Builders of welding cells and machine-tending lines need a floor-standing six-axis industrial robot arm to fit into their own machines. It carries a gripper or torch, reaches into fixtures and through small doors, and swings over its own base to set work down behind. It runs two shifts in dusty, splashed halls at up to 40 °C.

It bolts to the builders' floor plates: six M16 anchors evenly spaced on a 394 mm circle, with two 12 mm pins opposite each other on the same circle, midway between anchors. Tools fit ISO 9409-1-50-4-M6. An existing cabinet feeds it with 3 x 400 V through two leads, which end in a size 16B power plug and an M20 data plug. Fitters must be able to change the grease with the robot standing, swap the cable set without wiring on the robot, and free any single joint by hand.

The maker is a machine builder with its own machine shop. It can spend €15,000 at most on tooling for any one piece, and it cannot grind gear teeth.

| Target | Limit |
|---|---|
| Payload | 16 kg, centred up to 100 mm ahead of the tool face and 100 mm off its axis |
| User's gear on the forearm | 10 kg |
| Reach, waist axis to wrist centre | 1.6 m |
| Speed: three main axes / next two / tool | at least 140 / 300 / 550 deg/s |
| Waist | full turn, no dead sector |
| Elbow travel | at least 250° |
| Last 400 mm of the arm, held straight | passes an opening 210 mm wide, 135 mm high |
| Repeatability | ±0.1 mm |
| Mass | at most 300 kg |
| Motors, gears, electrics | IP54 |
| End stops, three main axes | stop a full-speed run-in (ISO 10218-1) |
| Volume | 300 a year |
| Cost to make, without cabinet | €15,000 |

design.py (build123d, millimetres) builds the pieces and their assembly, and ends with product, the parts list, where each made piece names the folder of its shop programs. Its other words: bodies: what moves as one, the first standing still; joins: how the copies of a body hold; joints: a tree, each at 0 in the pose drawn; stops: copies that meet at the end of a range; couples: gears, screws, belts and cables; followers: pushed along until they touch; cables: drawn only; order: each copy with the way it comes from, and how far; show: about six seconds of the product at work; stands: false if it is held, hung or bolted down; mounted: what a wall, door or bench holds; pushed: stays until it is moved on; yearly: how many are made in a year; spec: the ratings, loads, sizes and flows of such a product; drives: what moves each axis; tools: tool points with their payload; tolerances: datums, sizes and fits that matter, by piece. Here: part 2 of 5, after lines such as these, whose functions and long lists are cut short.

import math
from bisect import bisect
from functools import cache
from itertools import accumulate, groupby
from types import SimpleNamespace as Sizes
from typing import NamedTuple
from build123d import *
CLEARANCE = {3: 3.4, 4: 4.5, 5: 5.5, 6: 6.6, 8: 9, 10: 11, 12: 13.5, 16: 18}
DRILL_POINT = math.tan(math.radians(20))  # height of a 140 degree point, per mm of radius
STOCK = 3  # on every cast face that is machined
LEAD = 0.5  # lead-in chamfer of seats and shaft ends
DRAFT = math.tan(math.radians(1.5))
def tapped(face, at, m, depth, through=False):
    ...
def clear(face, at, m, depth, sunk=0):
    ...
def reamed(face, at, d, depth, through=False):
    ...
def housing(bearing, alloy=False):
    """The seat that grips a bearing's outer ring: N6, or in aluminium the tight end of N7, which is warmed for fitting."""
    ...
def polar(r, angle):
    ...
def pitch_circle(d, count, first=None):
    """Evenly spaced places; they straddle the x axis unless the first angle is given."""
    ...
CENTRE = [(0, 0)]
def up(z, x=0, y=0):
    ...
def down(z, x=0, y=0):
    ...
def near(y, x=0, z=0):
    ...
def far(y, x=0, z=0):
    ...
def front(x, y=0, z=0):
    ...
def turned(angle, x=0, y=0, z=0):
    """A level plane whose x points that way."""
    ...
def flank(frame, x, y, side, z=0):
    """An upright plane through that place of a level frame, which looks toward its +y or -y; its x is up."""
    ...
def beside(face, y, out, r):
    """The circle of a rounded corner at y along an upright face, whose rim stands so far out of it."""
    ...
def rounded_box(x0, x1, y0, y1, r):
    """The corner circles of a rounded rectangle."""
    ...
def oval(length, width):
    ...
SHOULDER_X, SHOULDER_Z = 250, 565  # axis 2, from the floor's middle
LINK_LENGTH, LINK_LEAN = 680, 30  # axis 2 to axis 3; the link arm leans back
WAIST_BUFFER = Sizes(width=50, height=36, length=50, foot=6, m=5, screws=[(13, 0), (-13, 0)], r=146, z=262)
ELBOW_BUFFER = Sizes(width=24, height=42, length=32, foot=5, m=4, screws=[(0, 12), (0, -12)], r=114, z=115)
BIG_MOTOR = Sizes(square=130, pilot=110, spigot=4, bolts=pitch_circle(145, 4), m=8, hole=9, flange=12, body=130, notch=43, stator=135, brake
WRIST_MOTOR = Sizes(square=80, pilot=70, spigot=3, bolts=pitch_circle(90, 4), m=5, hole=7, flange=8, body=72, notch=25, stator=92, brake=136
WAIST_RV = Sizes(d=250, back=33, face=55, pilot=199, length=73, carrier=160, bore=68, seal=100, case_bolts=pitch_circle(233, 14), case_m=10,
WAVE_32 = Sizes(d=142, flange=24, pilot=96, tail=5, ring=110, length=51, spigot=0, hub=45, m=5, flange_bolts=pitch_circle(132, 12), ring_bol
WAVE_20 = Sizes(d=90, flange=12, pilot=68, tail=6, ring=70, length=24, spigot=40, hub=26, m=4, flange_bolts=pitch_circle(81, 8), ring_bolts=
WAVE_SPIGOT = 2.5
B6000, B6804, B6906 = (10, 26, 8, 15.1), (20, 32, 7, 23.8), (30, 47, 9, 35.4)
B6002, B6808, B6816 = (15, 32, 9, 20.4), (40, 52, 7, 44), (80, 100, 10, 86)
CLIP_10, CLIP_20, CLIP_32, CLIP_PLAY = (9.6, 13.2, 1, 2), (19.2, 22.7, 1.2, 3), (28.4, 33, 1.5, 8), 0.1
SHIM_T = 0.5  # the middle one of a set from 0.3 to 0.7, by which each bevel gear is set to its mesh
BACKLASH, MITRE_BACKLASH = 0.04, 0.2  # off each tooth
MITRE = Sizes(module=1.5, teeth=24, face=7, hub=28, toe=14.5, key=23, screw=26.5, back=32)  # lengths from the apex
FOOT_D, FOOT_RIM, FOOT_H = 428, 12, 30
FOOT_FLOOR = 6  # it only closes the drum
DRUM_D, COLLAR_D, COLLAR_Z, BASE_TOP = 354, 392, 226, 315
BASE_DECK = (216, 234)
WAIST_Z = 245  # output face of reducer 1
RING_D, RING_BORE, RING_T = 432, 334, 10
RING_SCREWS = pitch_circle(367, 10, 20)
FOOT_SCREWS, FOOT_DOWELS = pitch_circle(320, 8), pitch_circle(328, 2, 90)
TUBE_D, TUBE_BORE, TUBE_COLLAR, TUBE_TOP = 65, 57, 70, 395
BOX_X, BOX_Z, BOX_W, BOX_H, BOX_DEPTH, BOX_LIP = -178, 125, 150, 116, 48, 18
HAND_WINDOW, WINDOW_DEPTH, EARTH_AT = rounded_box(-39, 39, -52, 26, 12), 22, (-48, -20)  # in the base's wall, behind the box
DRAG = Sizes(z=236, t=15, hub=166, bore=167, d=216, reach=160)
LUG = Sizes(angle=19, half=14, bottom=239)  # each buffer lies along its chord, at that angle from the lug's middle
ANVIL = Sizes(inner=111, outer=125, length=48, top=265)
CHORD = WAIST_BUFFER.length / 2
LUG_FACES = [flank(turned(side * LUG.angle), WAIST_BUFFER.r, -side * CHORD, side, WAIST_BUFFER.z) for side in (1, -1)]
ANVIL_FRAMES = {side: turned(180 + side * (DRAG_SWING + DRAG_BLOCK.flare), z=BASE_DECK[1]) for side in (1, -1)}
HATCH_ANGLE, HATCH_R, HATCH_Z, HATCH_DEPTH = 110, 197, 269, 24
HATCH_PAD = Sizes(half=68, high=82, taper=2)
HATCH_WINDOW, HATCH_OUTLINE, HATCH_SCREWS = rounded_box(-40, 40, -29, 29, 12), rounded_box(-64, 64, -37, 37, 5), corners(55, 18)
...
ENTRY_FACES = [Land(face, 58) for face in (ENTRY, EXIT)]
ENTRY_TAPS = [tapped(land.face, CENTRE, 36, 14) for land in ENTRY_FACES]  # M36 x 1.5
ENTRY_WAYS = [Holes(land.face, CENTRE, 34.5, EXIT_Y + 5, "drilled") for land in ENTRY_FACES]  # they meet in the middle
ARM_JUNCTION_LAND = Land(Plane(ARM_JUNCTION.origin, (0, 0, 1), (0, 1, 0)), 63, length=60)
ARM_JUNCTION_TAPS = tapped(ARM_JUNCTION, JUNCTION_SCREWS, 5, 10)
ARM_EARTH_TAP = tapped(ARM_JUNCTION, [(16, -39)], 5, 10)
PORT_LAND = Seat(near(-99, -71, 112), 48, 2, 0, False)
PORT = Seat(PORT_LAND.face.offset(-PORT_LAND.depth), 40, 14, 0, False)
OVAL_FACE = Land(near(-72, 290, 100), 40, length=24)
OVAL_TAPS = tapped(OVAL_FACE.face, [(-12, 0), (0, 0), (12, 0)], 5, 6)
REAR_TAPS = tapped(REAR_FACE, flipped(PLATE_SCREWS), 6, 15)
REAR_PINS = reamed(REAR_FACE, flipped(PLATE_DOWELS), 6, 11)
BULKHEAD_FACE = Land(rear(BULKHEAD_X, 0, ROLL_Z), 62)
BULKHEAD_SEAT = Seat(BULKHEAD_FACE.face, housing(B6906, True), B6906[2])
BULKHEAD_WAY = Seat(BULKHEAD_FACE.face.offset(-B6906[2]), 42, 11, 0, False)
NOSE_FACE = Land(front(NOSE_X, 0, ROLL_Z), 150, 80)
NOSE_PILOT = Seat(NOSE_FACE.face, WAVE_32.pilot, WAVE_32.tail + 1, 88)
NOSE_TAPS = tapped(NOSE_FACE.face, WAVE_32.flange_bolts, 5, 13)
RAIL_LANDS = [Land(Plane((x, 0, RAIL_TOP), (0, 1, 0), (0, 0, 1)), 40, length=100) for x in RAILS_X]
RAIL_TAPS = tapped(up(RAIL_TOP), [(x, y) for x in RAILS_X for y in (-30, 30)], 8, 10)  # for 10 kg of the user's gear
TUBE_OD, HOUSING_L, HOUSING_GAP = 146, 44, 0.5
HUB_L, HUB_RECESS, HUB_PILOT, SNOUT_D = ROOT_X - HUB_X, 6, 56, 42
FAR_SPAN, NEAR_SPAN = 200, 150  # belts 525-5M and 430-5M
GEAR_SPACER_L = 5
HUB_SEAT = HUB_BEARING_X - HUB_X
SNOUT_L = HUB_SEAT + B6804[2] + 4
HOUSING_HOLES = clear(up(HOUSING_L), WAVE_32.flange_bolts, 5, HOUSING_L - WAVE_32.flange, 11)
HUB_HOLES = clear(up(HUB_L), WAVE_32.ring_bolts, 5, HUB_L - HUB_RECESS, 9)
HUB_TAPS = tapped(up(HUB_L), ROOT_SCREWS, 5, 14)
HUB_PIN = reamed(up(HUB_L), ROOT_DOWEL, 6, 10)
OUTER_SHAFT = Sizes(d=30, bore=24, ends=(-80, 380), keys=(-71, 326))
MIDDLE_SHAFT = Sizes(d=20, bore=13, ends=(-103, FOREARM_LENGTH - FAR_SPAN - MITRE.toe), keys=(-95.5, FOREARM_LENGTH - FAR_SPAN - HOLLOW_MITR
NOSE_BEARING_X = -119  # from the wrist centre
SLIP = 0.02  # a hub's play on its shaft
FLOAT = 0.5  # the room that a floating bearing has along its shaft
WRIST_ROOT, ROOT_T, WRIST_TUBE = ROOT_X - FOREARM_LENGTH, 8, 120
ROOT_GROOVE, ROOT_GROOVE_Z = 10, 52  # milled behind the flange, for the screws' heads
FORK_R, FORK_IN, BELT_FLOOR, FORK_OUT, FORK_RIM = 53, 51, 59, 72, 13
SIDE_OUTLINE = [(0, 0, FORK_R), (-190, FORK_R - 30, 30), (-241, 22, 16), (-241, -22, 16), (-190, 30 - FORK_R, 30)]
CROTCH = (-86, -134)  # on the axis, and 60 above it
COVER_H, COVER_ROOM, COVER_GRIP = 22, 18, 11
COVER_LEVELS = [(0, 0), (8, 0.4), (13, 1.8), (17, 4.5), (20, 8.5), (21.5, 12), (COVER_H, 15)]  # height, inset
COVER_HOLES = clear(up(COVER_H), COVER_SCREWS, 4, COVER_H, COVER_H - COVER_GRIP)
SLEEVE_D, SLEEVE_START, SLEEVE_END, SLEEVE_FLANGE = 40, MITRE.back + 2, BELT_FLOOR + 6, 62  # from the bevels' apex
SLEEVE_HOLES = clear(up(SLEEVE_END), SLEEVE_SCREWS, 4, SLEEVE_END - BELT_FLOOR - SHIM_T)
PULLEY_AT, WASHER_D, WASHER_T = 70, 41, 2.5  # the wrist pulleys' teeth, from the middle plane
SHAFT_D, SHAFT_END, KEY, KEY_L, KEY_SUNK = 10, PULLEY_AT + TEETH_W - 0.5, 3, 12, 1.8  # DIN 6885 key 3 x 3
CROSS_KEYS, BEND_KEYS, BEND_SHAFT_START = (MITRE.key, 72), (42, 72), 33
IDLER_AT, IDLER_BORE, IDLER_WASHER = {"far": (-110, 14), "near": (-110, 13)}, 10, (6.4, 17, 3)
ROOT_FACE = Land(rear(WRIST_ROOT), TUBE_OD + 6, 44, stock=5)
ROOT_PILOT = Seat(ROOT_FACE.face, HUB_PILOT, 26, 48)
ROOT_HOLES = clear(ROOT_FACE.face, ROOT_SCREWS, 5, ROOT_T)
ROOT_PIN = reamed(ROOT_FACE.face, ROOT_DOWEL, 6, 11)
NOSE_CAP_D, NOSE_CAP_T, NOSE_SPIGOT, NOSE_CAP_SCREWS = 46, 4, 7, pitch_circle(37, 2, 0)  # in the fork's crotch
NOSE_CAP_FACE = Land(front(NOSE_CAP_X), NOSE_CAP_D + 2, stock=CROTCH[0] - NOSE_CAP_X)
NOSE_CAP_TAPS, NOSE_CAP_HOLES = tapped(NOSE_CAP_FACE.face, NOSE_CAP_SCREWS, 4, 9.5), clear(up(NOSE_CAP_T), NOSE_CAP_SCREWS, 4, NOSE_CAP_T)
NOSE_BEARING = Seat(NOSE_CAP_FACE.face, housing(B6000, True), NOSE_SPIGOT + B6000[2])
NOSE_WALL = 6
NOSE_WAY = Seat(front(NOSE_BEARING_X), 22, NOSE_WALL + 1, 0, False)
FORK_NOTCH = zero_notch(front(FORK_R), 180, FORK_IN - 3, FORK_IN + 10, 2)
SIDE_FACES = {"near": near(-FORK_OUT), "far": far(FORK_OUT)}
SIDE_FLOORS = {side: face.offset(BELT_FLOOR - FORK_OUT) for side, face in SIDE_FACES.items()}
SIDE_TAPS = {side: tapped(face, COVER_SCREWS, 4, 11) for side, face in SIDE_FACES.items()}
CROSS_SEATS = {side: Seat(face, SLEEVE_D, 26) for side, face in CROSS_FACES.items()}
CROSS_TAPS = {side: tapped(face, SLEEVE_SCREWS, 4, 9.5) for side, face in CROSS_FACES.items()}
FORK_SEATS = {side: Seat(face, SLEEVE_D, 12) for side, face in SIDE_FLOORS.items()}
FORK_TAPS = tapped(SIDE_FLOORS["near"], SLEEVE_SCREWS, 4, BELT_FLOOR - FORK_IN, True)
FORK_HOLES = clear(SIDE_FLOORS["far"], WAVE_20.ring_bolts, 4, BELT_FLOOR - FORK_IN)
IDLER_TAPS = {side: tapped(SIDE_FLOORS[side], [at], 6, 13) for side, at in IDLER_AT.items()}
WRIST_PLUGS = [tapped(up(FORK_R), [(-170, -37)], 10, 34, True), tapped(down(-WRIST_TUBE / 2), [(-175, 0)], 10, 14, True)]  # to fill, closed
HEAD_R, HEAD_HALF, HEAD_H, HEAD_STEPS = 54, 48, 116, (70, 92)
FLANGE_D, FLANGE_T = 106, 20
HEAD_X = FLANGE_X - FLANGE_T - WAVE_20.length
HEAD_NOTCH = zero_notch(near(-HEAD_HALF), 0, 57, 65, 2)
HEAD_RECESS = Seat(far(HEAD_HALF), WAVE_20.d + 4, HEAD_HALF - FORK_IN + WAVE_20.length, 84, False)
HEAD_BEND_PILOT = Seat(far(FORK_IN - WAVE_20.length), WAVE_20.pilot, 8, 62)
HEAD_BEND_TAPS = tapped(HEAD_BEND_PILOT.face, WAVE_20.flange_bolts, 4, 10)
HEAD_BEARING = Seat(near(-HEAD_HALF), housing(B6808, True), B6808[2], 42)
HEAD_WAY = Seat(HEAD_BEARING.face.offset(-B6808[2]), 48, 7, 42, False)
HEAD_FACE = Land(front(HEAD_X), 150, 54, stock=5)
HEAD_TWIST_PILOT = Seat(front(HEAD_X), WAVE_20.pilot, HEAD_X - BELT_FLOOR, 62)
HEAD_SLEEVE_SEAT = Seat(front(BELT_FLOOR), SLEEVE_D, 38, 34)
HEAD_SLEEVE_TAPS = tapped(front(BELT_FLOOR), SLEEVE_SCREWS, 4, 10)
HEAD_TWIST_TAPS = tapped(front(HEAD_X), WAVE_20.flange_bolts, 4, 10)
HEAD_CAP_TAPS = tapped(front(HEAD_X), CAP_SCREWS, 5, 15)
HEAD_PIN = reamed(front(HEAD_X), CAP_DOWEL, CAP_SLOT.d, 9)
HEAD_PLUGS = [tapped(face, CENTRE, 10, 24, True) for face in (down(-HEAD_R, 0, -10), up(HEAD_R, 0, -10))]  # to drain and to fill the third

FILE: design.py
# The tool face is ISO 9409-1-50-4-M6.
TOOL_RECESS, TOOL_RECESS_DEPTH = 31.5, 6
TOOL_TAPS = tapped(up(FLANGE_T), pitch_circle(50, 4), 6, 10)
TOOL_PIN = reamed(up(FLANGE_T), [(0, 25)], 6, 8)
FLANGE_HOLES = clear(up(FLANGE_T), WAVE_20.ring_bolts, 4, FLANGE_T, 7)


# ---------------------------------------------------------------- sketches and features
def half_section(outline):
    """The sketch of a turned shape: (radius, z) corners, with a third number where one is rounded."""
    with BuildSketch(Plane.XZ) as sketch:
        Polygon(*[p[:2] for p in outline], align=None)
        for r, z, radius in (p for p in outline if len(p) == 3):
            fillet(sketch.vertices().sort_by_distance((r, z, 0))[0], radius)
    return sketch.sketch.face()


def spin(outline, plane=Plane.XY, mode=Mode.ADD):
    """Revolves an outline about the plane's z axis."""
    revolve(plane.location * half_section(outline), Axis(plane.origin, plane.z_dir), mode=mode)


def steps(*stages):
    """An outline from (diameter, from z, to z) stages."""
    return [p for d, z0, z1 in stages for p in ((d / 2, z0), (d / 2, z1))]


def ring(bore, d, z0, z1):
    return steps((d, z0, z1), (bore, z1, z0))


def cone(d0, d1, z0, z1):
    return [(0, z0), (d0 / 2, z0), (d1 / 2, z1), (0, z1)]


def wrap(circles, inset=0):
    """A belt's way anticlockwise round (x, y, radius) circles: for each, where it arrives, the middle of its arc, where it leaves."""
    circles = [(Vector(x, y), r - inset) for x, y, r in circles]
    normals = []
    for (a, ra), (b, rb) in zip(circles, circles[1:] + circles[:1]):
        normals.append(math.degrees(math.atan2(b.Y - a.Y, b.X - a.X) - math.acos((ra - rb) / (b - a).length)))
    arcs = []
    for (centre, r), arrive, leave in zip(circles, normals[-1:] + normals[:-1], normals):
        sweep = (leave - arrive) % 360 - (360 if r < 0 else 0)
        arcs.append([centre + Vector(polar(r, arrive + sweep * k / 2)) for k in range(3)])
    return arcs


def hull(circles, inset=0):
    """The sketch that such a belt encloses."""
    arcs = wrap(circles, inset)
    edges = [edge for arc, following in zip(arcs, arcs[1:] + arcs[:1]) for edge in (Edge.make_three_point_arc(*arc), Edge.make_line(arc[2], following[0]))]
    return Face(Wire(edges))


def prism(circles, plane, depth, inset=0, mode=Mode.ADD):
    extrude(plane.location * hull(circles, inset), depth, dir=plane.z_dir, mode=mode)


def drafted(circles, plane, *levels):
    """A body through (height, inset) levels of one outline: walls with draft, rounded rims."""
    return Solid.make_loft([(plane.offset(z).location * hull(circles, inset)).outer_wire() for z, inset in levels], ruled=True)


def both_ways(half, edge=0):
    """Levels for a body that leaves the sand to both sides of its plane, with its edges rounded."""
    side = [(half - edge * (1 - math.sin(a)), (half - edge) * DRAFT + edge * (1 - math.cos(a))) for a in (k * math.pi / 8 for k in range(5 if edge else 1))]
    return [(-z, inset) for z, inset in side[::-1]] + [(0, 0)] + side


def hole_outline(holes):
    r, depth, over = holes.d / 2, holes.depth, STOCK + 1
    mouth = [(0, over), (r, over)]
    if holes.sink:
        wide, sunk = holes.sink[0] / 2, holes.sink[1]
        mouth = [(0, over), (wide, over), (wide, -sunk), (r, -sunk if sunk else r - wide)]
    if holes.through:
        return mouth + [(r, -depth - 1), (0, -depth - 1)]
    core = holes.drill / 2
    foot = [(r, -depth), (core, -depth)] if core < r else []
    return mouth + foot + [(core, -holes.drill_depth), (0, -holes.drill_depth - core * DRILL_POINT)]


def drill(*patterns):
    for holes in patterns:
        tool = Solid.revolve(half_section(hole_outline(holes)), 360, Axis.Z)
        add([holes.face.location * Pos(x, y) * tool for x, y in holes.at], mode=Mode.SUBTRACT)


def bore(*seats):
    for seat in seats:
        r, lead = seat.d / 2, LEAD * seat.fit
        mouth = [(r + lead, 0), (r, -lead)] if lead else []
        spin([(0, STOCK + 1), (r + lead, STOCK + 1), *mouth, (r, -seat.depth), (0, -seat.depth)], seat.face, Mode.SUBTRACT)


def skim(*lands):
    for land in lands:
        if land.length:
            prism(oval(land.length + land.d, land.d), land.face, land.stock + 2, mode=Mode.SUBTRACT)
        else:
            spin(ring(land.inner, land.d, 0, land.stock + 2), land.face, Mode.SUBTRACT)


def block(x0, x1, y0, y1, z0, z1):
    return Solid.make_box(x1 - x0, y1 - y0, z1 - z0, Plane((x0, y0, z0)))


def keyway(width, reach, z0, z1):
    """A broached keyway toward +x, to that distance from the axis."""
    add(block(0, reach, -width / 2, width / 2, z0, z1), mode=Mode.SUBTRACT)


def chamfered(outline, *numbers, size=LEAD):
    """The outside of a lathe piece with those corners chamfered; a negative size for a bore."""
    out = []
    for k, (r, z) in enumerate(outline):
        rising = k + 1 < len(outline) and outline[k + 1][1] > z
        cut = [(r - size, z), (r, z + abs(size))] if rising else [(r, z - abs(size)), (r - size, z)]
        out += cut if k in numbers else [(r, z)]
    return out


def half_tooth(module, teeth, r, backlash):
    """Half the angle that a 20 degree involute tooth takes up at radius r."""
    pitch_r, involute = module * teeth / 2, lambda a: math.tan(a) - a
    base_r = pitch_r * math.cos(math.radians(20))
    return math.degrees((math.pi * module / 2 - backlash) / (2 * pitch_r) + involute(math.radians(20)) - involute(math.acos(base_r / max(r, base_r))))


def spur_outline(module, teeth):
    """The sketch of a spur gear, with a tooth on +x."""
    root, tip = module * (teeth / 2 - 1.25), module * (teeth / 2 + 1)
    flank = [(r, half_tooth(module, teeth, r, BACKLASH)) for r in (root + (tip - root) * k / 6 for k in range(7))]
    edges = []
    for angle in (360 * k / teeth for k in range(teeth)):
        rise, fall = [polar(r, angle - half) for r, half in flank], [polar(r, angle + half) for r, half in flank[::-1]]
        edges += [Edge.make_spline(rise), Edge.make_three_point_arc(rise[-1], polar(tip, angle), fall[0]), Edge.make_spline(fall),
                  Edge.make_three_point_arc(fall[-1], polar(root, angle + 180 / teeth), polar(root, angle + 360 / teeth - flank[0][1]))]
    return Face(Wire(edges))


# ---------------------------------------------------------------- sculpted castings
def section(x, y0, y1, z0, z1, n, mid, slope):
    """The outline across X at x: y0 to y1 wide at height mid, z0 to z1 high. n: 2 an ellipse, 8 nearly square. Flat flanks lean in from mid by slope."""
    y, half, edges = (y0 + y1) / 2, (y1 - y0) / 2, []
    for high in (z1 - mid, z0 - mid):
        lean = min(slope * abs(high) * min(n - 2, 1), 0.6 * half)
        turns = [k * math.pi / 400 for k in range(401)]
        rise = [abs(math.sin(t)) ** (2 / n) if 0 < k < 400 else 0 for k, t in enumerate(turns)]
        fine = [Vector(x, y + (half - lean * r) * math.copysign(abs(math.cos(t)) ** (2 / n), math.cos(t)), mid + high * r) for t, r in zip(turns, rise)]
        run = [0, *accumulate((b - a).length for a, b in zip(fine, fine[1:]))]
        spots = [(bisect(run, s := run[-1] * k / 20) - 1, s) for k in range(1, 20)]
        points = [fine[0], *(fine[i] + (fine[i + 1] - fine[i]) * ((s - run[i]) / (run[i + 1] - run[i])) for i, s in spots), fine[-1]]
        ways = [Vector(0, -lean, way * high).normalized() * (run[-1] / 20) for way in (1, -1)]
        edges.append(Edge.make_spline(points, ways, parameters=list(range(21)), scale=False))
    return Wire(edges)


def barrel_end(row, depth):
    """Rows that close an end as a barrel about z."""
    x, y0, y1, z0, z1, n, mid = row
    rows = []
    for f in (0.12, 0.2, 0.3, 0.4, 0.5, 0.6, 0.7, 0.8, 0.87, 0.93, 0.97, 0.99, 1):
        fz = 1 - (1 - f) ** 4 * 1.3
        rows.append((x + depth * (1 - math.sqrt(1 - f * f)), y0 * f, y1 * f, mid + (z0 - mid) * fz, mid + (z1 - mid) * fz, n, mid))
    return rows


def even(rows):
    """Rows at even steps, on curves that pass through the given ones and never overshoot them."""
    gaps = [math.hypot(b[0] - a[0], max(abs(v - u) for u, v in zip(a[1:5], b[1:5]))) for a, b in zip(rows, rows[1:])]
    rates = [[(v - u) / h for u, v in zip(a, b)] for a, b, h in zip(rows, rows[1:], gaps)]
    slopes = [rates[0], *([2 * p * q / (p + q) if p * q > 0 else 0 for p, q in zip(a, b)] for a, b in zip(rates, rates[1:])), rates[-1]]
    out, count = [], min(max(round(sum(gaps) / 20), 20), 44)
    for i in range(count):
        s, k = i * sum(gaps) / (count - 1), 0
        while k < len(gaps) - 1 and s > gaps[k]:
            s, k = s - gaps[k], k + 1
        t, h = s / gaps[k], gaps[k]
        out.append([(1 + 2 * t) * (1 - t) ** 2 * a + t * (1 - t) ** 2 * h * p + t * t * (3 - 2 * t) * b + t * t * (t - 1) * h * q for a, b, p, q in zip(rows[k], rows[k + 1], slopes[k], slopes[k + 1])])
    return out


def sculpted(rows, mid=0, wall=0, barrels=False, at=Plane.XY):
    """A smooth solid along X through rows (x, y0, y1, z0, z1, n), parted at height mid. With a wall: the room inside it."""
    rows = [(*row, mid) for row in rows]
    if wall:
        beside = [(rows[max(k - 1, 0)], rows[min(k + 1, len(rows) - 1)]) for k in range(len(rows))]
        rows = [(r[0], *(r[i] + wall * math.hypot(1, (b[i] - a[i]) / (b[0] - a[0])) * (1 if i % 2 else -1) for i in range(1, 5)), *r[5:]) for r, (a, b) in zip(rows, beside)]
    if barrels:
        rows = barrel_end(rows[0], rows[0][2]) + rows[1:-1] + barrel_end(rows[-1], -rows[-1][2])[::-1]
    rows = even(rows)
    beside = [(rows[max(k - 1, 0)], rows[min(k + 1, len(rows) - 1)]) for k in range(len(rows))]
    steep = [min(math.hypot(1, max(abs(b[1] - a[1]), abs(b[2] - a[2])) / (b[0] - a[0])), 4) for a, b in beside]
    return Solid.make_loft([at * section(*row, DRAFT * s) for row, s in zip(rows, steep)])


# ---------------------------------------------------------------- castings: the outer form, the rooms that cores leave, then the machining
def roof(plane, x0, x1, y0, y1, half, r=4, edge=0):
    """A rounded block that is drawn to both sides of the plane."""
    return drafted(rounded_box(x0, x1, y0, y1, r), plane, *both_ways(half, edge))


def boss(face, d, depth, over=STOCK):
    """A round boss under a machined face, with draft."""
    spin(cone(d + 2 * (depth + over) * DRAFT, d, -depth, over), face)


@cache
def foot_form():
    rim, neck = FOOT_D / 2, DRUM_D / 2
    with BuildPart() as foot:
        spin([(0, FOOT_RIM - FOOT_FLOOR), (140, FOOT_RIM - FOOT_FLOOR, 3), (144, -STOCK), (rim - 0.4, -STOCK), (rim, 8), (rim - 0.5, FOOT_RIM, 2), (neck + 2, FOOT_RIM, 3),
              (neck - 2, FOOT_H + STOCK), (147, FOOT_H + STOCK), (143, FOOT_RIM, 5), (0, FOOT_RIM)])
    return foot.part


def make_foot():
    with BuildPart() as foot:
        add(foot_form())
        skim(FOOT_SOLE, FOOT_TOP)
        drill(FOOT_ANCHORS, FLOOR_PINS, FOOT_DRAINS, FOOT_HOLES, FOOT_PINS)
    return foot.part


def anvil(side):
    """It lies along the drag block's way, inside that of the buffers."""
    r, ends = 4, (-side * (CHORD + STOCK - 4), side * (ANVIL.length - CHORD - 4))
    outer = math.sqrt((ANVIL.outer - r) ** 2 - max(ends, key=abs) ** 2)
    circles = [(outer, min(ends), r), (ANVIL.outer - r, 0, r), (outer, max(ends), r), (ANVIL.inner + r, max(ends), r), (ANVIL.inner + r, min(ends), r)]
    return drafted(circles, ANVIL_FRAMES[side], (-2, -0.7), (ANVIL.top - BASE_DECK[1], 0))


def anvil_face(side):
    return flank(ANVIL_FRAMES[side], (ANVIL.inner + ANVIL.outer) / 2, -side * CHORD, -side, 1)


def face_off(face, x0, x1, half):
    """Takes the stock off an upright face, from x0 to x1 and so far to each side."""
    add(face.location * block(x0, x1, -half, half, 0, STOCK + 3), mode=Mode.SUBTRACT)


@cache
def base_form():
    drum, collar, (deck_low, deck_high), sole, top = DRUM_D / 2, COLLAR_D / 2, BASE_DECK, FOOT_H - STOCK, BASE_TOP + STOCK
    hub = WAIST_Z + 4 + STOCK
    with BuildPart() as base:
        spin([(drum - 3.5, sole), (drum, COLLAR_Z - 10, 3), (collar - 0.2, COLLAR_Z - 3, 2), (collar, COLLAR_Z), (collar - 1.6, top), (collar - 11, top),
              (collar - 13, deck_high, 6), (102, deck_high), (100, DRAG.z + STOCK), (DRAG.hub / 2 + 4, DRAG.z + STOCK), (DRAG.hub / 2 + STOCK, hub), (29, hub), (28, COLLAR_Z), (29, deck_low - 5), (77, deck_low - 5),
              (81, deck_low + 4, 3), (drum - 13, deck_low + 4, 8), (drum - 9.5, sole)])
        add([anvil(side) for side in ANVIL_FRAMES])
        seat = drafted(rounded_box(collar - 20, HATCH_R + STOCK + 2, -HATCH_PAD.half, HATCH_PAD.half, 4), turned(HATCH_ANGLE, z=COLLAR_Z), (0, 0), (HATCH_PAD.high, HATCH_PAD.taper))
        add(seat - Solid.make_cylinder(collar - 6, BASE_TOP))
        for x, y in RING_SCREWS:
            spin(cone(23, 20, deck_high - 2, top), up(0, x, y))
        for places, d in ((FOOT_SCREWS, 22), (FOOT_DOWELS, 13)):  # ribs that end in the foot's screws and dowels
            for x, y in places:
                spin(cone(d, d + 7, sole, deck_low + 6), up(0, x, y))
        pad = drafted(rounded_box(BOX_X - STOCK - 2, -130, -72, 72, 6), down(COLLAR_Z - 4), (0, 0), (COLLAR_Z - BOX_Z + BOX_H / 2, 3))
        add(pad - Solid.make_cylinder(drum - 7, BASE_TOP))
    return base.part


def make_base():
    with BuildPart() as base:
        add(base_form())
        skim(BASE_SOLE, BASE_UNDER, BASE_RIM, BASE_BOSS, BASE_LEDGE, BASE_SLOT)
        for side in ANVIL_FRAMES:
            face_off(anvil_face(side), 0, ANVIL.top, 12)
        add(HATCH_PLANE.location * block(-75, 75, -50, 42, 0, STOCK + 3), mode=Mode.SUBTRACT)
        prism(HATCH_WINDOW, HATCH_PLANE.offset(-HATCH_DEPTH), HATCH_DEPTH, mode=Mode.SUBTRACT)
        add(block(BOX_X - 8, BOX_X, -80, 80, FOOT_H, BOX_Z + BOX_H / 2 + 2), mode=Mode.SUBTRACT)  # the connector box's seat
        prism(HAND_WINDOW, BOX_PLANE.offset(-WINDOW_DEPTH), WINDOW_DEPTH, mode=Mode.SUBTRACT)
        bore(BASE_PILOT, BASE_SUMP, BASE_TUBE_SEAT)
        drill(BASE_DRAINS, BASE_TAPS, BASE_PIN, BASE_HOLES, BASE_RING_TAPS, BASE_BOX_TAPS, BASE_EARTH_TAP, BASE_CLIP_TAP)
        drill(SUMP_WAY, SUMP_TAP, OUTLET_TAP, HATCH_TAPS)
    return base.part


def wedge(faces, half, out=STOCK, r=4):
    """The outline of a block between two upright faces, with stock on both."""
    circles = [beside(face, side * (half - r), out, r) for face in faces for side in (1, -1)]
    x, y = (sum(circle[k] for circle in circles) / 4 for k in (0, 1))
    return sorted(circles, key=lambda circle: math.atan2(circle[1] - y, circle[0] - x))


def column_rows():
    return [(z, -x1, -x0, y0, y1, n) for z, x0, x1, y0, y1, n in COLUMN_ROWS]


def shoulder_barrel():
    """The barrel of axis 2 with its lug."""
    r, axis = BARREL_D / 2, near(0, SHOULDER_X, SHOULDER_Z)
    with BuildPart() as barrel:
        spin([(0, -BARREL_FAR), (r - 0.8, -BARREL_FAR, 4), (r, 0), (r - 1.8, STOCK - BARREL_NEAR), (0, STOCK - BARREL_NEAR)], axis)
        add(drafted(BARREL_LUG, axis, (0, 0), (40, 1)))
    return barrel.part


def rear_anvil():
    return drafted(REAR_ANVIL, REAR_STOP, (STOP_ANVIL.low, -1), (STOP_ANVIL.top, 0))


@cache
def column_form():
    axis, ledge = near(0, SHOULDER_X, SHOULDER_Z), STOCK - BARREL_PILOT.face.origin.Y
    with BuildPart() as column:
        add(sculpted(column_rows(), at=COLUMN_PLANE))
        add(drafted(CHEEK_NOTCH, near(0), (-NOTCH_Y, 0), (150, -2)), mode=Mode.SUBTRACT)
        add(drafted(FORWARD_WAY, FORWARD_STOP, (STOP_WAY.floor, 0), (150, -2)), mode=Mode.SUBTRACT)
        add(shoulder_barrel())
        add(drafted(FORWARD_ANVIL, FORWARD_STOP, (0, -2), (STOP_ANVIL.top, 0)))
        add(rear_anvil())
        spin([(0, -SHOULDER_MOTOR_Y - STOCK), (93, -SHOULDER_MOTOR_Y - STOCK, 3), (95, -BARREL_FAR - 9), (0, -BARREL_FAR - 9)], axis, Mode.SUBTRACT)
        spin([(0, 2), (76, 2, 6), (77, 24), (82.5, 24), (84, ledge), (101, ledge), (102, 110), (0, 110)], axis, Mode.SUBTRACT)
        add(drafted(rounded_box(-205, -150, *ZERO_LUG, 3), near(0), (0, 0), (50, 1)))
        spin(ring(0, RING_BORE - 6, SKIRT_Z, 332))
        spin(ring(0, COLUMN_RING_D, COLUMN_SOLE - STOCK, 320))
        add(drafted(wedge(LUG_FACES, LUG.half), up(LUG.bottom), (0, 0.5), (SKIRT_Z + 2 - LUG.bottom, -0.9)))
        spin([(0, 345), (60, 345), (MOTOR_BOSS_D / 2, 372), (MOTOR_BOSS_D / 2, MOTOR_Z + STOCK), (0, MOTOR_Z + STOCK)], up(0, *PINION_AT))
        add(drafted(PAD_OUTLINE, PAD_FACE.face, (-62, -2), (STOCK, 0)))
        add(drafted(PAD_POCKET, PAD_FACE.face, (-PAD_DEPTH, 1), (STOCK + 1, 0)), mode=Mode.SUBTRACT)
        add(drafted(CLAMP_PAD, SIDE_CLAMP, (-46, -1.5), (STOCK, 0)))
        add(drafted(rounded_box(-STOCK - 2, 30, -37, 37, 4), near(0, REAR_CLAMP.origin.X, REAR_CLAMP.origin.Z), (0, 0), (68, 1.5)))
    return column.part


def column_sky():
    """What lies above the cheek's sloping edge and round motor 1."""
    (rear_x, low), (front_x, high) = CHEEK[0], CHEEK[-1]
    with BuildPart() as sky:
        with BuildSketch(near(0)):
            Polygon(*CHEEK, (front_x + 70, high + 8), (front_x + 70, 720), (rear_x, 720), align=None)
        extrude(amount=130, both=True)
        add(block(rear_x, 72, 4, 200, MOTOR_Z + STOCK, 720))
    return sky.part


@cache
def column_rooms():
    """The gear room under the deck and the open trough above it"""
    room = sculpted(column_rows(), wall=COLUMN_WALL, at=COLUMN_PLANE)
    with BuildPart() as gears:
        add(room & block(-300, 300, -300, 300, GEAR_ROOM[0] + 10, GEAR_ROOM[1]))
        spin([(0, 270), *steps((COLUMN_PILOT.cored, 270, GEAR_ROOM[0]), (284, GEAR_ROOM[0], GEAR_ROOM[0] + 14)), (0, GEAR_ROOM[0] + 14)])
        spin(cone(130, 136, COLUMN_BOSS.face.origin.Z - 2, GEAR_ROOM[1] + 1), mode=Mode.SUBTRACT)
        spin(ring(0, COLUMN_WAY.cored, 340, DECK_Z + 10))
        prism(wedge(LUG_FACES, LUG.half), up(SKIRT_Z), GEAR_ROOM[1] + 1 - SKIRT_Z, 2, Mode.SUBTRACT)  # the stop lug runs on up to the deck
        prism(rounded_box(-12, 12, -40, 40, 8), REAR_CLAMP.offset(-22), 22, mode=Mode.SUBTRACT)  # metal round the rear clamp's threads
    with BuildPart() as trough:
        add(room & block(-300, 400, -300, 300, DECK_Z, 680))
        spin(ring(0, MOTOR_BOSS_D, 380, MOTOR_Z + STOCK), up(0, *PINION_AT), Mode.SUBTRACT)
        spin(ring(COLUMN_WAY.cored, WAY_COLLAR[0], DECK_Z - 1, WAY_COLLAR[1]), mode=Mode.SUBTRACT)
        spin(ring(0, 18, DECK_Z - 1, WAY_COLLAR[1]), up(0, *EARTH_BOSS), Mode.SUBTRACT)
        prism(CHEEK_NOTCH, near(NOTCH_Y + COLUMN_WALL), 70, -COLUMN_WALL, Mode.SUBTRACT)
        prism(FORWARD_WAY, FORWARD_STOP.offset(STOP_WAY.floor - COLUMN_WALL), 70, -COLUMN_WALL, Mode.SUBTRACT)
        prism(REAR_ANVIL_WEB, REAR_STOP.offset(STOP_ANVIL.low), 55, mode=Mode.SUBTRACT)
        add(column_sky())
        prism(REAR_WAY, REAR_STOP.offset(STOP_WAY.floor), 60)
        add(rear_anvil(), mode=Mode.SUBTRACT)
        add(shoulder_barrel(), mode=Mode.SUBTRACT)
    return gears.part, trough.part


def make_column():
    with BuildPart() as column:
        add(column_form())
        add(list(column_rooms()), mode=Mode.SUBTRACT)
        skim(COLUMN_FACE, WAIST_MOTOR_FACE, COLUMN_DRAIN, BARREL_FACE, BARREL_NOTCH, PAD_FACE, SIDE_CLAMP_LAND, REAR_CLAMP_LAND)
        bore(COLUMN_PILOT, COLUMN_BOSS, COLUMN_BEARING, COLUMN_RELIEF, COLUMN_SEAL, COLUMN_WAY, WAIST_MOTOR_PILOT, WAIST_MOTOR_WAY)
        bore(BARREL_RECESS, BARREL_PILOT, SHOULDER_MOTOR_FACE, SHOULDER_MOTOR_PILOT, SHOULDER_MOTOR_WAY, CHEEK_HOLE)
        for face in LUG_FACES:
            face_off(face, -WAIST_BUFFER.width, WAIST_BUFFER.width / 2 + 1, LUG.half + 3)
        drill(*LUG_TAPS, COLUMN_TAPS, COLUMN_PIN, WAIST_MOTOR_TAPS, GREASE_TAP, POST_TAPS, COLUMN_EARTH_TAP)
        drill(BARREL_TAPS, SHOULDER_MOTOR_TAPS, SHOULDER_DRAIN, PAD_TAPS, SIDE_CLAMP_TAPS, REAR_CLAMP_TAPS)
    return column.part

@cache
def link_form():
    with BuildPart() as link:
        add(sculpted(LINK_ROWS, LINK_PARTING, barrels=True))
        for rim in LINK_RIMS:
            boss(rim.face, rim.d - 8, 30)
        for seat in LINK_PILOTS:
            spin(cone(seat.cored - 1, seat.cored, STOCK - seat.depth, STOCK + 1), seat.face, Mode.SUBTRACT)
        for land in LINK_PAD_LANDS:
            add(drafted(oval(*LINK_PAD_SIZE), land.face, (-13, -1), (STOCK, 0)))
        add(drafted(wedge(ELBOW_ANVIL_FACES, ELBOW_BUFFER.height / 2), up(ELBOW_ANVIL_Z[0]), (0, 0), (30, -0.8)))
        add(drafted(BLOCK_BOSS, BLOCK_SEAT.face, (-STOP_GRIP, -0.7), (STOCK, 0)))
    return link.part


@cache
def link_room():
    """The two eyes and the cable way between them."""
    with BuildPart() as room:
        add(sculpted([(78, *LINK_ROWS[2][1:]), *LINK_ROWS[3:-2], (630, -72, 72, 122, 192, 7)], LINK_PARTING + 14, LINK_WALL))
        for eye in (LOWER_EYE, UPPER_EYE):
            add(block(eye[0][0] - eye[0][2] - 4, eye[0][0] + eye[0][2] + 4, -110, 110, 100, LINK_FLOOR + STOCK), mode=Mode.SUBTRACT)
            add(drafted(eye, up(LINK_FLOOR + STOCK), (0, 0), (125, -4)))
        for land in LINK_PAD_LANDS:  # metal under the pads' threads
            add(drafted(oval(*LINK_PAD_SIZE), land.face, (-LINK_PAD_T, 0), (0, -3)), mode=Mode.SUBTRACT)
        add(block(530, LINK_LENGTH - 55, -110, 110, 100, 140), mode=Mode.SUBTRACT)  # the wall under the elbow's anvil
        add(drafted(BLOCK_BOSS, BLOCK_SEAT.face, (-STOP_GRIP, -STOP_PAD), (0, -STOP_PAD - STOP_GRIP)), mode=Mode.SUBTRACT)
    return room.part


def make_link_arm():
    with BuildPart() as link:
        add(link_form())
        add(link_room(), mode=Mode.SUBTRACT)
        skim(*LINK_RIMS, *LINK_FLOORS, *LINK_PAD_LANDS, BLOCK_SEAT, *LINK_NOTCHES)
        for face in ELBOW_ANVIL_FACES:
            face_off(face, -ELBOW_BUFFER.width / 2, ELBOW_ANVIL_Z[1] - ELBOW_BUFFER.z, ELBOW_BUFFER.height / 2 + 3)
        bore(*LINK_PILOTS)
        drill(LINK_DRAINS, *LINK_HOLES, *LINK_PLUGS, *LINK_PAD_TAPS, *ELBOW_ANVIL_TAPS, BLOCK_TAPS)
    return link.part


def rail(x):
    """A rib across the top, with sloping ends."""
    top = RAIL_TOP + STOCK
    levels = [(-60, 1.6, 165), (-44, 1.2, top), (0, 0, top), (44, 1.2, top), (60, 1.6, 165)]
    return Solid.make_loft([(near(y).location * hull(rounded_box(x - RAIL_T / 2 - 1, x + RAIL_T / 2 + 1, 142, z, 3), inset)).outer_wire() for y, inset, z in levels], ruled=True)


def junction_pad():
    return rounded_box(-24, 24, -47, 47, 8)


@cache
def forearm_form():
    x0, x1, z0, z1, lug_y = STOP_LUG
    ledge = STOCK - ELBOW_PILOT.face.origin.Y
    with BuildPart() as forearm:
        add(sculpted(FOREARM_ROWS, at=FOREARM_PLANE))
        add(drafted(GUSSET, near(0), (-8, 0.3), (0, 0), (52, 52 * DRAFT), (58, 4), (60, 8)).split(GUSSET_FLANK, Keep.BOTTOM))
        spin([(0, -8), (ELBOW_D / 2 + 1.5, -8), (ELBOW_D / 2 + 1.8, 0), (ELBOW_D / 2, STOCK - ELBOW_NEAR), (0, STOCK - ELBOW_NEAR)], near(0))
        add(drafted(MOTOR_BAY, near(0), (-110, -2.5), (-ELBOW_MOTOR_Y - STOCK, 0)), mode=Mode.SUBTRACT)
        add([rail(x) for x in RAILS_X])
        add(drafted(rounded_box(x0, x1, z0, z1, 4), near(0), (40, -2), (-lug_y, 0)))
        add(drafted(rounded_box(x0 - 14, x0 + 8, z0 + 1, z1 - 1, 4), near(0), (40, -1.5), (-ELBOW_NEAR - 4, 0)))
        boss(EXIT, EXIT_BOSS_D, EXIT_Y)
        root = near(0, ENTRY_AT[0] - 1, ENTRY_AT[1])
        add(Solid.make_cone(27.5, 25, 95, root).split(ENTRY.offset(STOCK), Keep.BOTTOM))
        add(drafted(junction_pad(), ARM_JUNCTION, (-30, -1), (STOCK, 0)))
        add(drafted(OVAL_PAD, OVAL_FACE.face, (-10, -1), (STOCK, 0)))
        add(drafted(SCOOP, near(0), (57, 3), (75, -6)), mode=Mode.SUBTRACT)
        spin([(0, 16), (54, 16, 4), (55, 43), (60, 43), (61, ledge), (76, ledge), (77, 112), (0, 112)], near(0), Mode.SUBTRACT)
    return forearm.part


@cache
def forearm_room():
    """The belt room at the rear, the way over the elbow, and the tube"""
    with BuildPart() as room:
        add(sculpted(FOREARM_ROWS, wall=FOREARM_WALL, at=FOREARM_PLANE) & block(REAR_X + 22, NOSE_X - 22, -200, 200, -200, 200))
        prism(rounded_box(-83, 83, -41, 146, 24), front(REAR_X - 10), 36)
        spin(ring(0, NOSE_PILOT.cored, -30, 10), NOSE_FACE.face)
        spin(ring(0, ELBOW_D, 15, 120), near(0), Mode.SUBTRACT)
        prism(MOTOR_BAY, near(120), 138, -FOREARM_WALL - 1, Mode.SUBTRACT)
        add(drafted(SCOOP, near(0), (50, -4), (80, -14)), mode=Mode.SUBTRACT)
        add(drafted(OVAL_PAD, OVAL_FACE.face, (-14, 0), (0, -3)), mode=Mode.SUBTRACT)
        prism(junction_pad(), ARM_JUNCTION.offset(-16), 20, mode=Mode.SUBTRACT)
        add(block(BULKHEAD_X - STOCK, BULKHEAD_X + 17, -30, 30, 50, 190), mode=Mode.SUBTRACT)  # the web that carries the outer shaft's bearing
    return room.part


def make_forearm():
    with BuildPart() as forearm:
        add(forearm_form())
        add(forearm_room(), mode=Mode.SUBTRACT)
        add(block(REAR_X - 10, REAR_X, -110, 110, -70, 190), mode=Mode.SUBTRACT)
        prism(ELBOW_MOTOR_FLAT, far(ELBOW_MOTOR_Y), STOCK + 1, mode=Mode.SUBTRACT)
        skim(ELBOW_FACE, ELBOW_NOTCH, *ENTRY_FACES, ARM_JUNCTION_LAND, OVAL_FACE, BULKHEAD_FACE, NOSE_FACE, *RAIL_LANDS)
        bore(ELBOW_RECESS, ELBOW_PILOT, ELBOW_MOTOR_PILOT, ELBOW_MOTOR_WAY, PORT_LAND, PORT, BULKHEAD_SEAT, BULKHEAD_WAY, NOSE_PILOT)
        drill(GUSSET_TAPS, BELT_ROOM_TAP, ELBOW_DRAIN)
        drill(ELBOW_TAPS, ELBOW_MOTOR_TAPS, *ENTRY_WAYS, *ENTRY_TAPS, ARM_JUNCTION_TAPS, ARM_EARTH_TAP, OVAL_TAPS, REAR_TAPS, REAR_PINS, NOSE_TAPS, RAIL_TAPS)
    return forearm.part


def fork_gap(z):
    """The gap between the fork's arms at that height: it opens toward the top and the bottom, where the head swings."""
    crotch, lean = CROTCH[0] + (CROTCH[1] - CROTCH[0]) * abs(z) / 60, abs(z) * DRAFT
    pad, free = FORK_IN - STOCK + lean, FORK_IN + 2 + lean
    half = [(70, pad), (-46, pad), (-54, free), (crotch + 4, free), (crotch, free - 4)]
    return Wire.make_polygon([(x, y, z) for x, y in half] + [(x, -y, z) for x, y in half[::-1]])


@cache
def wrist_form():
    side, root = FORK_OUT + STOCK, WRIST_ROOT
    with BuildPart() as wrist:
        prism(SIDE_OUTLINE, near(side), 2 * side)
        add(drafted(rounded_box(root - 20, 80, -side, side, 4), up(0), *both_ways(60)), mode=Mode.INTERSECT)
        spin([(0, 0), (WRIST_TUBE / 2, 0), (WRIST_TUBE / 2, CROTCH[0] - root), (0, CROTCH[0] - root)], front(root))
        add(roof(up(0), root - ROOT_FACE.stock, root + ROOT_T + 4, -90, 90, 76) & Solid.make_cylinder(FORK_OUT, 40, front(root - 10)))
        add(roof(up(0), root + 2, root + 30, -62, 62, 34))
        add(Solid.make_loft([fork_gap(z) for z in (-64, 0, 64)], ruled=True), mode=Mode.SUBTRACT)
    return wrist.part


@cache
def wrist_room():
    """The room of the two rear bevel pairs"""
    end = NOSE_BEARING_X - NOSE_WALL - WRIST_ROOT
    with BuildPart() as room:
        spin([(0, -12), (ROOT_PILOT.cored / 2, -12), (ROOT_PILOT.cored / 2, 20, 4), (47, 26, 6), (47, 130, 10), (34, end, 8), (0, end)], front(WRIST_ROOT))
    return room.part


def make_wrist_body():
    with BuildPart() as wrist:
        add(wrist_form())
        add(wrist_room(), mode=Mode.SUBTRACT)
        skim(ROOT_FACE, NOSE_CAP_FACE, FORK_NOTCH)
        for level in (up(ROOT_GROOVE_Z, WRIST_ROOT + ROOT_T), down(-ROOT_GROOVE_Z, WRIST_ROOT + ROOT_T)):
            add(level.location * block(0, ROOT_GROOVE, -70, 70, 0, 30), mode=Mode.SUBTRACT)
        add(block(-56, 60, -FORK_IN, FORK_IN, -60, 60), mode=Mode.SUBTRACT)  # the fork's inner faces
        for side, face in SIDE_FACES.items():
            prism(SIDE_OUTLINE, face, STOCK + 1, -5, Mode.SUBTRACT)
            prism(belt_room(), SIDE_FLOORS[side], FORK_OUT - BELT_FLOOR, mode=Mode.SUBTRACT)
            bore(CROSS_SEATS[side], FORK_SEATS[side])
            drill(SIDE_TAPS[side], CROSS_TAPS[side], IDLER_TAPS[side])
        bore(ROOT_PILOT, NOSE_BEARING, NOSE_WAY)
        drill(ROOT_HOLES, ROOT_PIN, NOSE_CAP_TAPS, FORK_TAPS, FORK_HOLES, *WRIST_PLUGS)
    return wrist.part


def belt_room():
    """The room of a wrist belt, half in the fork's arm and half in the cover"""
    return [(0, 0, FORK_R - FORK_RIM), (-FAR_SPAN, 0, 35)]


@cache
def cover_form():
    with BuildPart() as cover:
        add(drafted(SIDE_OUTLINE, Plane.XY, (-2, 0), *COVER_LEVELS[1:]))
    return cover.part


@cache
def cover_room():
    return drafted(belt_room(), up(0), (-8, -0.4), (COVER_ROOM - 3, 0.6), (COVER_ROOM - 1, 1.6), (COVER_ROOM, 4))


def make_side_cover():
    with BuildPart() as cover:
        add(cover_form())
        add(cover_room(), mode=Mode.SUBTRACT)
        split(bisect_by=Plane.XY, keep=Keep.TOP)
        drill(COVER_HOLES)
    return cover.part


@cache
def head_form():
    top = HEAD_H / 2 + 0.5
    with BuildPart() as head:
        add(drafted([(0, 0, HEAD_R + 1), (HEAD_STEPS[0] + 4, 7 - HEAD_R, 8), (HEAD_STEPS[0] + 4, HEAD_R - 7, 8)], near(0), *both_ways(HEAD_HALF, 5)))
        add(roof(near(0), HEAD_STEPS[0], HEAD_X + 16, -top, top, HEAD_HALF + 1, 12, 10))
        add(roof(near(0), HEAD_STEPS[1], HEAD_X + 14, 12 - top, top - 12, HEAD_HALF + 2))
        add(drafted(rounded_box(HEAD_X + STOCK + 1.5, HEAD_X + 40, -70, 70, 4), near(0), (-60, -1.5), (0, 0), (60, -1.5)), mode=Mode.SUBTRACT)
    return head.part


@cache
def head_room():
    """The room of the third bevel pair, with the cored bores"""
    with BuildPart() as room:
        spin([(0, -HEAD_HALF - 4), (21, -HEAD_HALF - 4), (21, -35), (31, -35, 4), (31, 30), (42, 30), (42, HEAD_HALF + 4), (0, HEAD_HALF + 4)], far(0))
        spin([(0, 0), (17, 0), (17, BELT_FLOOR + STOCK), (31, BELT_FLOOR + STOCK), (31, HEAD_X + 8), (0, HEAD_X + 8)], front(0))
    return room.part


def make_head():
    with BuildPart() as head:
        add(head_form())
        add(head_room(), mode=Mode.SUBTRACT)
        skim(HEAD_FACE, HEAD_NOTCH)
        bore(HEAD_RECESS, HEAD_BEND_PILOT, HEAD_BEARING, HEAD_WAY, HEAD_TWIST_PILOT, HEAD_SLEEVE_SEAT)
        drill(HEAD_BEND_TAPS, HEAD_SLEEVE_TAPS, HEAD_TWIST_TAPS, HEAD_CAP_TAPS, HEAD_PIN, *HEAD_PLUGS)
    return head.part


# ---------------------------------------------------------------- lathe pieces: outside and bore, with z rising
def lathe(outside, inside=(), edges=(0, -1), mouths=(0, -1), holes=(), groove=()):
    """A turned piece from (diameter, from z, to z) stages, with those corners of the outside and of the bore chamfered; groove: one more stage, for a retaining ring in the bore."""
    outside, inside = steps(*outside), steps(*inside)
    return Sizes(outside=chamfered(outside, *[k % len(outside) for k in edges]), holes=holes, groove=groove,
                 inside=inside and chamfered(inside, *[k % len(inside) for k in mouths], size=-LEAD))


def pulley_d(teeth):
    """Over the teeth of an HTD 5M pulley."""
    return round(teeth * BELT_PITCH / math.pi - 1.14, 2)


def radial(r, z, reach, m=5):
    """A tapped hole for a set screw that bears on the key, from +x."""
    return tapped(front(r, 0, z), CENTRE, m, r - reach, True)


def square_to_key(r, z, reach, m=5):
    """A tapped hole for a set screw that bears on the full wall of a hollow shaft, from +y."""
    return tapped(far(r, 0, z), CENTRE, m, r - reach, True)


TUBE_Z, TUBE_STEP = BASE_UNDER.face.origin.Z, BASE_TUBE_SEAT.face.origin.Z - BASE_UNDER.face.origin.Z
TUBE_SEAT = TUBE_D + 0.06
CABLE_TUBE = lathe([(TUBE_SEAT, 0, TUBE_STEP), (TUBE_COLLAR, TUBE_STEP, TUBE_STEP + 4), (TUBE_D, TUBE_STEP + 4, TUBE_TOP - TUBE_Z)], [(TUBE_BORE, 0, TUBE_TOP - TUBE_Z)])
SUN_SPIGOT = 76
CENTRE_GEAR = lathe([(MODULE * (GEAR_TEETH + 2), 0, GEAR_WIDTH), (85, GEAR_WIDTH, GEAR_WIDTH + 2), (B6816[0], GEAR_WIDTH + 2, GEAR_WIDTH + 2 + B6816[2])],
                    [(SUN_SPIGOT, 0, 6), (WAIST_RV.bore, 6, GEAR_WIDTH + 2 + B6816[2])], edges=(-1,), holes=[clear(up(GEAR_WIDTH), GEAR_SCREWS, 6, GEAR_WIDTH, 7)])
COLLAR_L, PINION_L, PINION_FLOOR = 5, 52, 8.5
PINION = lathe([(MODULE * (PINION_TEETH + 2), 0, GEAR_WIDTH), (38, GEAR_WIDTH, PINION_L)], [(32, 0, PINION_FLOOR), (BIG_MOTOR.shaft, PINION_FLOOR, PINION_L)], edges=(-1,))
PINION_WASHER_D, PINION_WASHER_T = 30, 6
POST = lathe([(POST_D, 0, POST_H)], [(CLEARANCE[6], 0, POST_H)], mouths=())
ROLL_HOUSING = lathe([(TUBE_OD, HOUSING_GAP, HOUSING_L)], [(WAVE_32.d, HOUSING_GAP, WAVE_32.flange), (WAVE_32.ring + 2, WAVE_32.flange, HOUSING_L)], holes=[HOUSING_HOLES])
ROLL_HUB = lathe([(TUBE_OD, 0, HUB_L), (HUB_PILOT - 0.04, HUB_L, HUB_L + 8), (SNOUT_D, HUB_L + 8, SNOUT_L)],
                 [(WAVE_32.ring, 0, HUB_RECESS), (29, HUB_RECESS, HUB_SEAT), (housing(B6804, True), HUB_SEAT, SNOUT_L)], edges=(0, 1, 3, 5), holes=[HUB_HOLES, HUB_TAPS, HUB_PIN],
                 groove=(CLIP_32[1], HUB_SEAT + B6804[2] - CLIP_PLAY, HUB_SEAT + B6804[2] + CLIP_32[2]))
GEAR_SPACER = lathe([(23.5, 0, GEAR_SPACER_L)], [(MIDDLE_SHAFT.d + 0.5, 0, GEAR_SPACER_L)], edges=(), mouths=())
# The head's warm seat lets go of its bearing; a ring between the inner ring and the fork's arm keeps the bearing in, and leaves it room to float
HEAD_SPACER_L = FORK_IN - HEAD_HALF - FLOAT
HEAD_SPACER = lathe([(43.5, 0, HEAD_SPACER_L)], [(SLEEVE_D + 0.2, 0, HEAD_SPACER_L)], edges=(), mouths=(-1,))
NOSE_CAP = lathe([(B6000[1] - 0.1, -NOSE_SPIGOT, 0), (NOSE_CAP_D, 0, NOSE_CAP_T)], [(22, -NOSE_SPIGOT, -1), (0, -1, NOSE_CAP_T)], mouths=(0,), holes=[NOSE_CAP_HOLES])
SLEEVE = lathe([(SLEEVE_D - SLIP, SLEEVE_START, BELT_FLOOR + SHIM_T), (SLEEVE_FLANGE, BELT_FLOOR + SHIM_T, SLEEVE_END)],
               [(housing(B6000), SLEEVE_START, SLEEVE_START + B6000[2]), (22, SLEEVE_START + B6000[2], SLEEVE_END - B6000[2]), (housing(B6000), SLEEVE_END - B6000[2], SLEEVE_END)], holes=[SLEEVE_HOLES])
NOSE_D = 14  # what bears on the inner ring of a 6000 bearing
CROSS_SHAFT = lathe([(SHAFT_D, MITRE.toe, MITRE.back), (NOSE_D, MITRE.back, SLEEVE_START), (SHAFT_D, SLEEVE_START, SHAFT_END)], holes=[tapped(up(SHAFT_END), CENTRE, 4, 9)])
# The spacer takes the pulley screw's clamping force past the balls of the two bearings.
SPACER_L = SLEEVE_END - SLEEVE_START - 2 * B6000[2]
SPACER = lathe([(NOSE_D, 0, SPACER_L)], [(SHAFT_D + 0.2, 0, SPACER_L)], edges=(), mouths=())
IDLER_FOOT = PULLEY_AT + 1 - BELT_FLOOR
IDLER_POST = lathe([(20, 0, IDLER_FOOT), (B6002[0], IDLER_FOOT, IDLER_FOOT + B6002[2])], [(IDLER_BORE, 0, IDLER_FOOT + B6002[2])], mouths=())
BEND_SHAFT = lathe([(SHAFT_D - SLIP, BEND_SHAFT_START, FORK_IN - 1), (NOSE_D, FORK_IN - 1, SLEEVE_END), (SHAFT_D - SLIP, SLEEVE_END, SHAFT_END)], [(CLEARANCE[4], BEND_SHAFT_START, SHAFT_END)], mouths=())
TOOL_FLANGE = lathe([(FLANGE_D, 0, FLANGE_T)], [(WAVE_20.spigot, 0, WAVE_SPIGOT + 0.5), (0, WAVE_SPIGOT + 0.5, FLANGE_T - TOOL_RECESS_DEPTH), (TOOL_RECESS, FLANGE_T - TOOL_RECESS_DEPTH, FLANGE_T)],
                    holes=[FLANGE_HOLES, TOOL_TAPS, TOOL_PIN])
# Pulleys: the teeth lie from z = 0 to TEETH_W, with one rim below them; the two of a rear belt face opposite ways.
REAR_D, REAR_RIM = pulley_d(REAR_TEETH), 48
BELT_GROOVE = Sizes(depth=2.2, root=1.6, flare=7, tip=0.45)  # HTD 5M, with room for the anodising: radii of root and tip, and the lean of each flank
REAR_TEETH_STAGES = [(REAR_RIM, -RIM_W, 0), (REAR_D, 0, TEETH_W)]
MOTOR_COLLAR_X = REAR_X - PLATE_T + COLLAR_L
# A motor's pulley has its rim toward the motor, so that its teeth slide into the belt. The roll motor's reaches back over the whole of its shaft
MOTOR_PULLEY, LONG_PULLEY = (lathe([(38, -hub, -RIM_W), *REAR_TEETH_STAGES], [(WRIST_MOTOR.shaft, -hub, TEETH_W)], edges=(0,), holes=[radial(19, -screw, 9)])
                             for hub, screw in ((BELTS_X["twist"] - MOTOR_COLLAR_X, 6), (BELTS_X["roll"] - MOTOR_COLLAR_X, 18)))
# Reducer 4 locates the outer shaft. Its rear bearing floats, so the pulley's nose stands off that bearing and only keeps it in its seat
ROLL_NOSE, ROLL_FLOOR = BELTS_X["roll"] + TEETH_W - BULKHEAD_X + FLOAT, TEETH_W - B6804[2]
ROLL_PULLEY = lathe([(35, ROLL_NOSE, ROLL_NOSE + 1), (42, ROLL_NOSE + 1, -RIM_W), *REAR_TEETH_STAGES],
                    [(OUTER_SHAFT.d + SLIP, ROLL_NOSE, ROLL_FLOOR), (housing(B6804, True), ROLL_FLOOR, TEETH_W)], edges=(), holes=[square_to_key(21, -8, 14)])
BEND_PULLEY = lathe(REAR_TEETH_STAGES, [(MIDDLE_SHAFT.d + SLIP, -RIM_W, TEETH_W)], edges=(), holes=[square_to_key(REAR_D / 2, TEETH_W / 2, 9)])
TWIST_PULLEY = lathe(REAR_TEETH_STAGES, [(SHAFT_D, -RIM_W, TEETH_W)], edges=(), holes=[radial(REAR_D / 2, TEETH_W / 2, 4)])
WRIST_PULLEY = lathe([(NOSE_D, SLEEVE_END - PULLEY_AT, -RIM_W), (WASHER_D, -RIM_W, 0), (pulley_d(WRIST_TEETH), 0, TEETH_W)], [(SHAFT_D, SLEEVE_END - PULLEY_AT, TEETH_W)], edges=(), mouths=(-1,))
MOTOR_KEYWAY, SMALL_KEYWAY = 2.8, 1.4  # depth in the hub, DIN 6885


def turn(piece):
    """Revolves a lathe piece; where its bore has no diameter, a floor closes it."""
    outside, inside = piece.outside, piece.inside
    spin([*outside, (0, outside[-1][1]), (0, outside[0][1])])
    for closed, run in groupby(inside, lambda p: p[0] == 0):
        if not closed:
            run = list(run)
            spin([(0, run[0][1]), *run, (0, run[-1][1])], mode=Mode.SUBTRACT)
    if piece.groove:
        spin(ring(0, *piece.groove), mode=Mode.SUBTRACT)
    drill(*piece.holes)


def key_seat(r, z):
    prism(oval(KEY_L, KEY), Plane((r - KEY_SUNK, 0, z), (0, 0, 1), (1, 0, 0)), KEY, mode=Mode.SUBTRACT)


def shaft_groove(d, start, end):
    spin(ring(d, d + 2, start, end), mode=Mode.SUBTRACT)


def groove_flank(teeth):
    """One flank of the belt groove on +x: where the tip's radius leaves the outside, its middle, both ends of the straight, and the root."""
    r, size = pulley_d(teeth) / 2, BELT_GROOVE
    along, normal = Vector(polar(1, size.flare)), Vector(polar(1, size.flare + 90))
    low = Vector(r - size.depth + size.root, 0) + normal * size.root
    foot = low + normal * size.tip
    straight = math.sqrt(foot.dot(along) ** 2 + (r - size.tip) ** 2 - foot.length ** 2) - foot.dot(along)
    centre = foot + along * straight
    return [centre.normalized() * r, centre + (centre.normalized() - normal).normalized() * size.tip, low + along * straight, low, Vector(r - size.depth, 0)]


def belt_grooves(teeth):
    tip, round_off, high, low, root = groove_flank(teeth)
    mirrored = lambda p: Vector(p.X, -p.Y)
    r, pitch = pulley_d(teeth) / 2, 360 / teeth
    one = [Edge.make_three_point_arc(*map(mirrored, (tip, round_off, high))), Edge.make_line(mirrored(high), mirrored(low)), Edge.make_three_point_arc(mirrored(low), root, low),
           Edge.make_line(low, high), Edge.make_three_point_arc(high, round_off, tip), Edge.make_three_point_arc(tip, polar(r, pitch / 2), mirrored(tip).rotate(Axis.Z, pitch))]
    with BuildSketch() as grooves:
        Circle(r + 1)
        add(Face(Wire([edge.rotate(Axis.Z, pitch * (k + 0.5)) for k in range(teeth) for edge in one])), mode=Mode.SUBTRACT)
    extrude(grooves.sketch, TEETH_W, mode=Mode.SUBTRACT)


def make_cable_tube():
    with BuildPart() as tube:
        turn(CABLE_TUBE)
    return tube.part


def spur_teeth(teeth):
    with BuildSketch() as gaps:
        Circle(MODULE * (teeth / 2 + 2))
        add(spur_outline(MODULE, teeth), mode=Mode.SUBTRACT)
    extrude(gaps.sketch, GEAR_WIDTH, mode=Mode.SUBTRACT)


def make_centre_gear():
    with BuildPart() as gear:
        turn(CENTRE_GEAR)
        spur_teeth(GEAR_TEETH)
    return gear.part
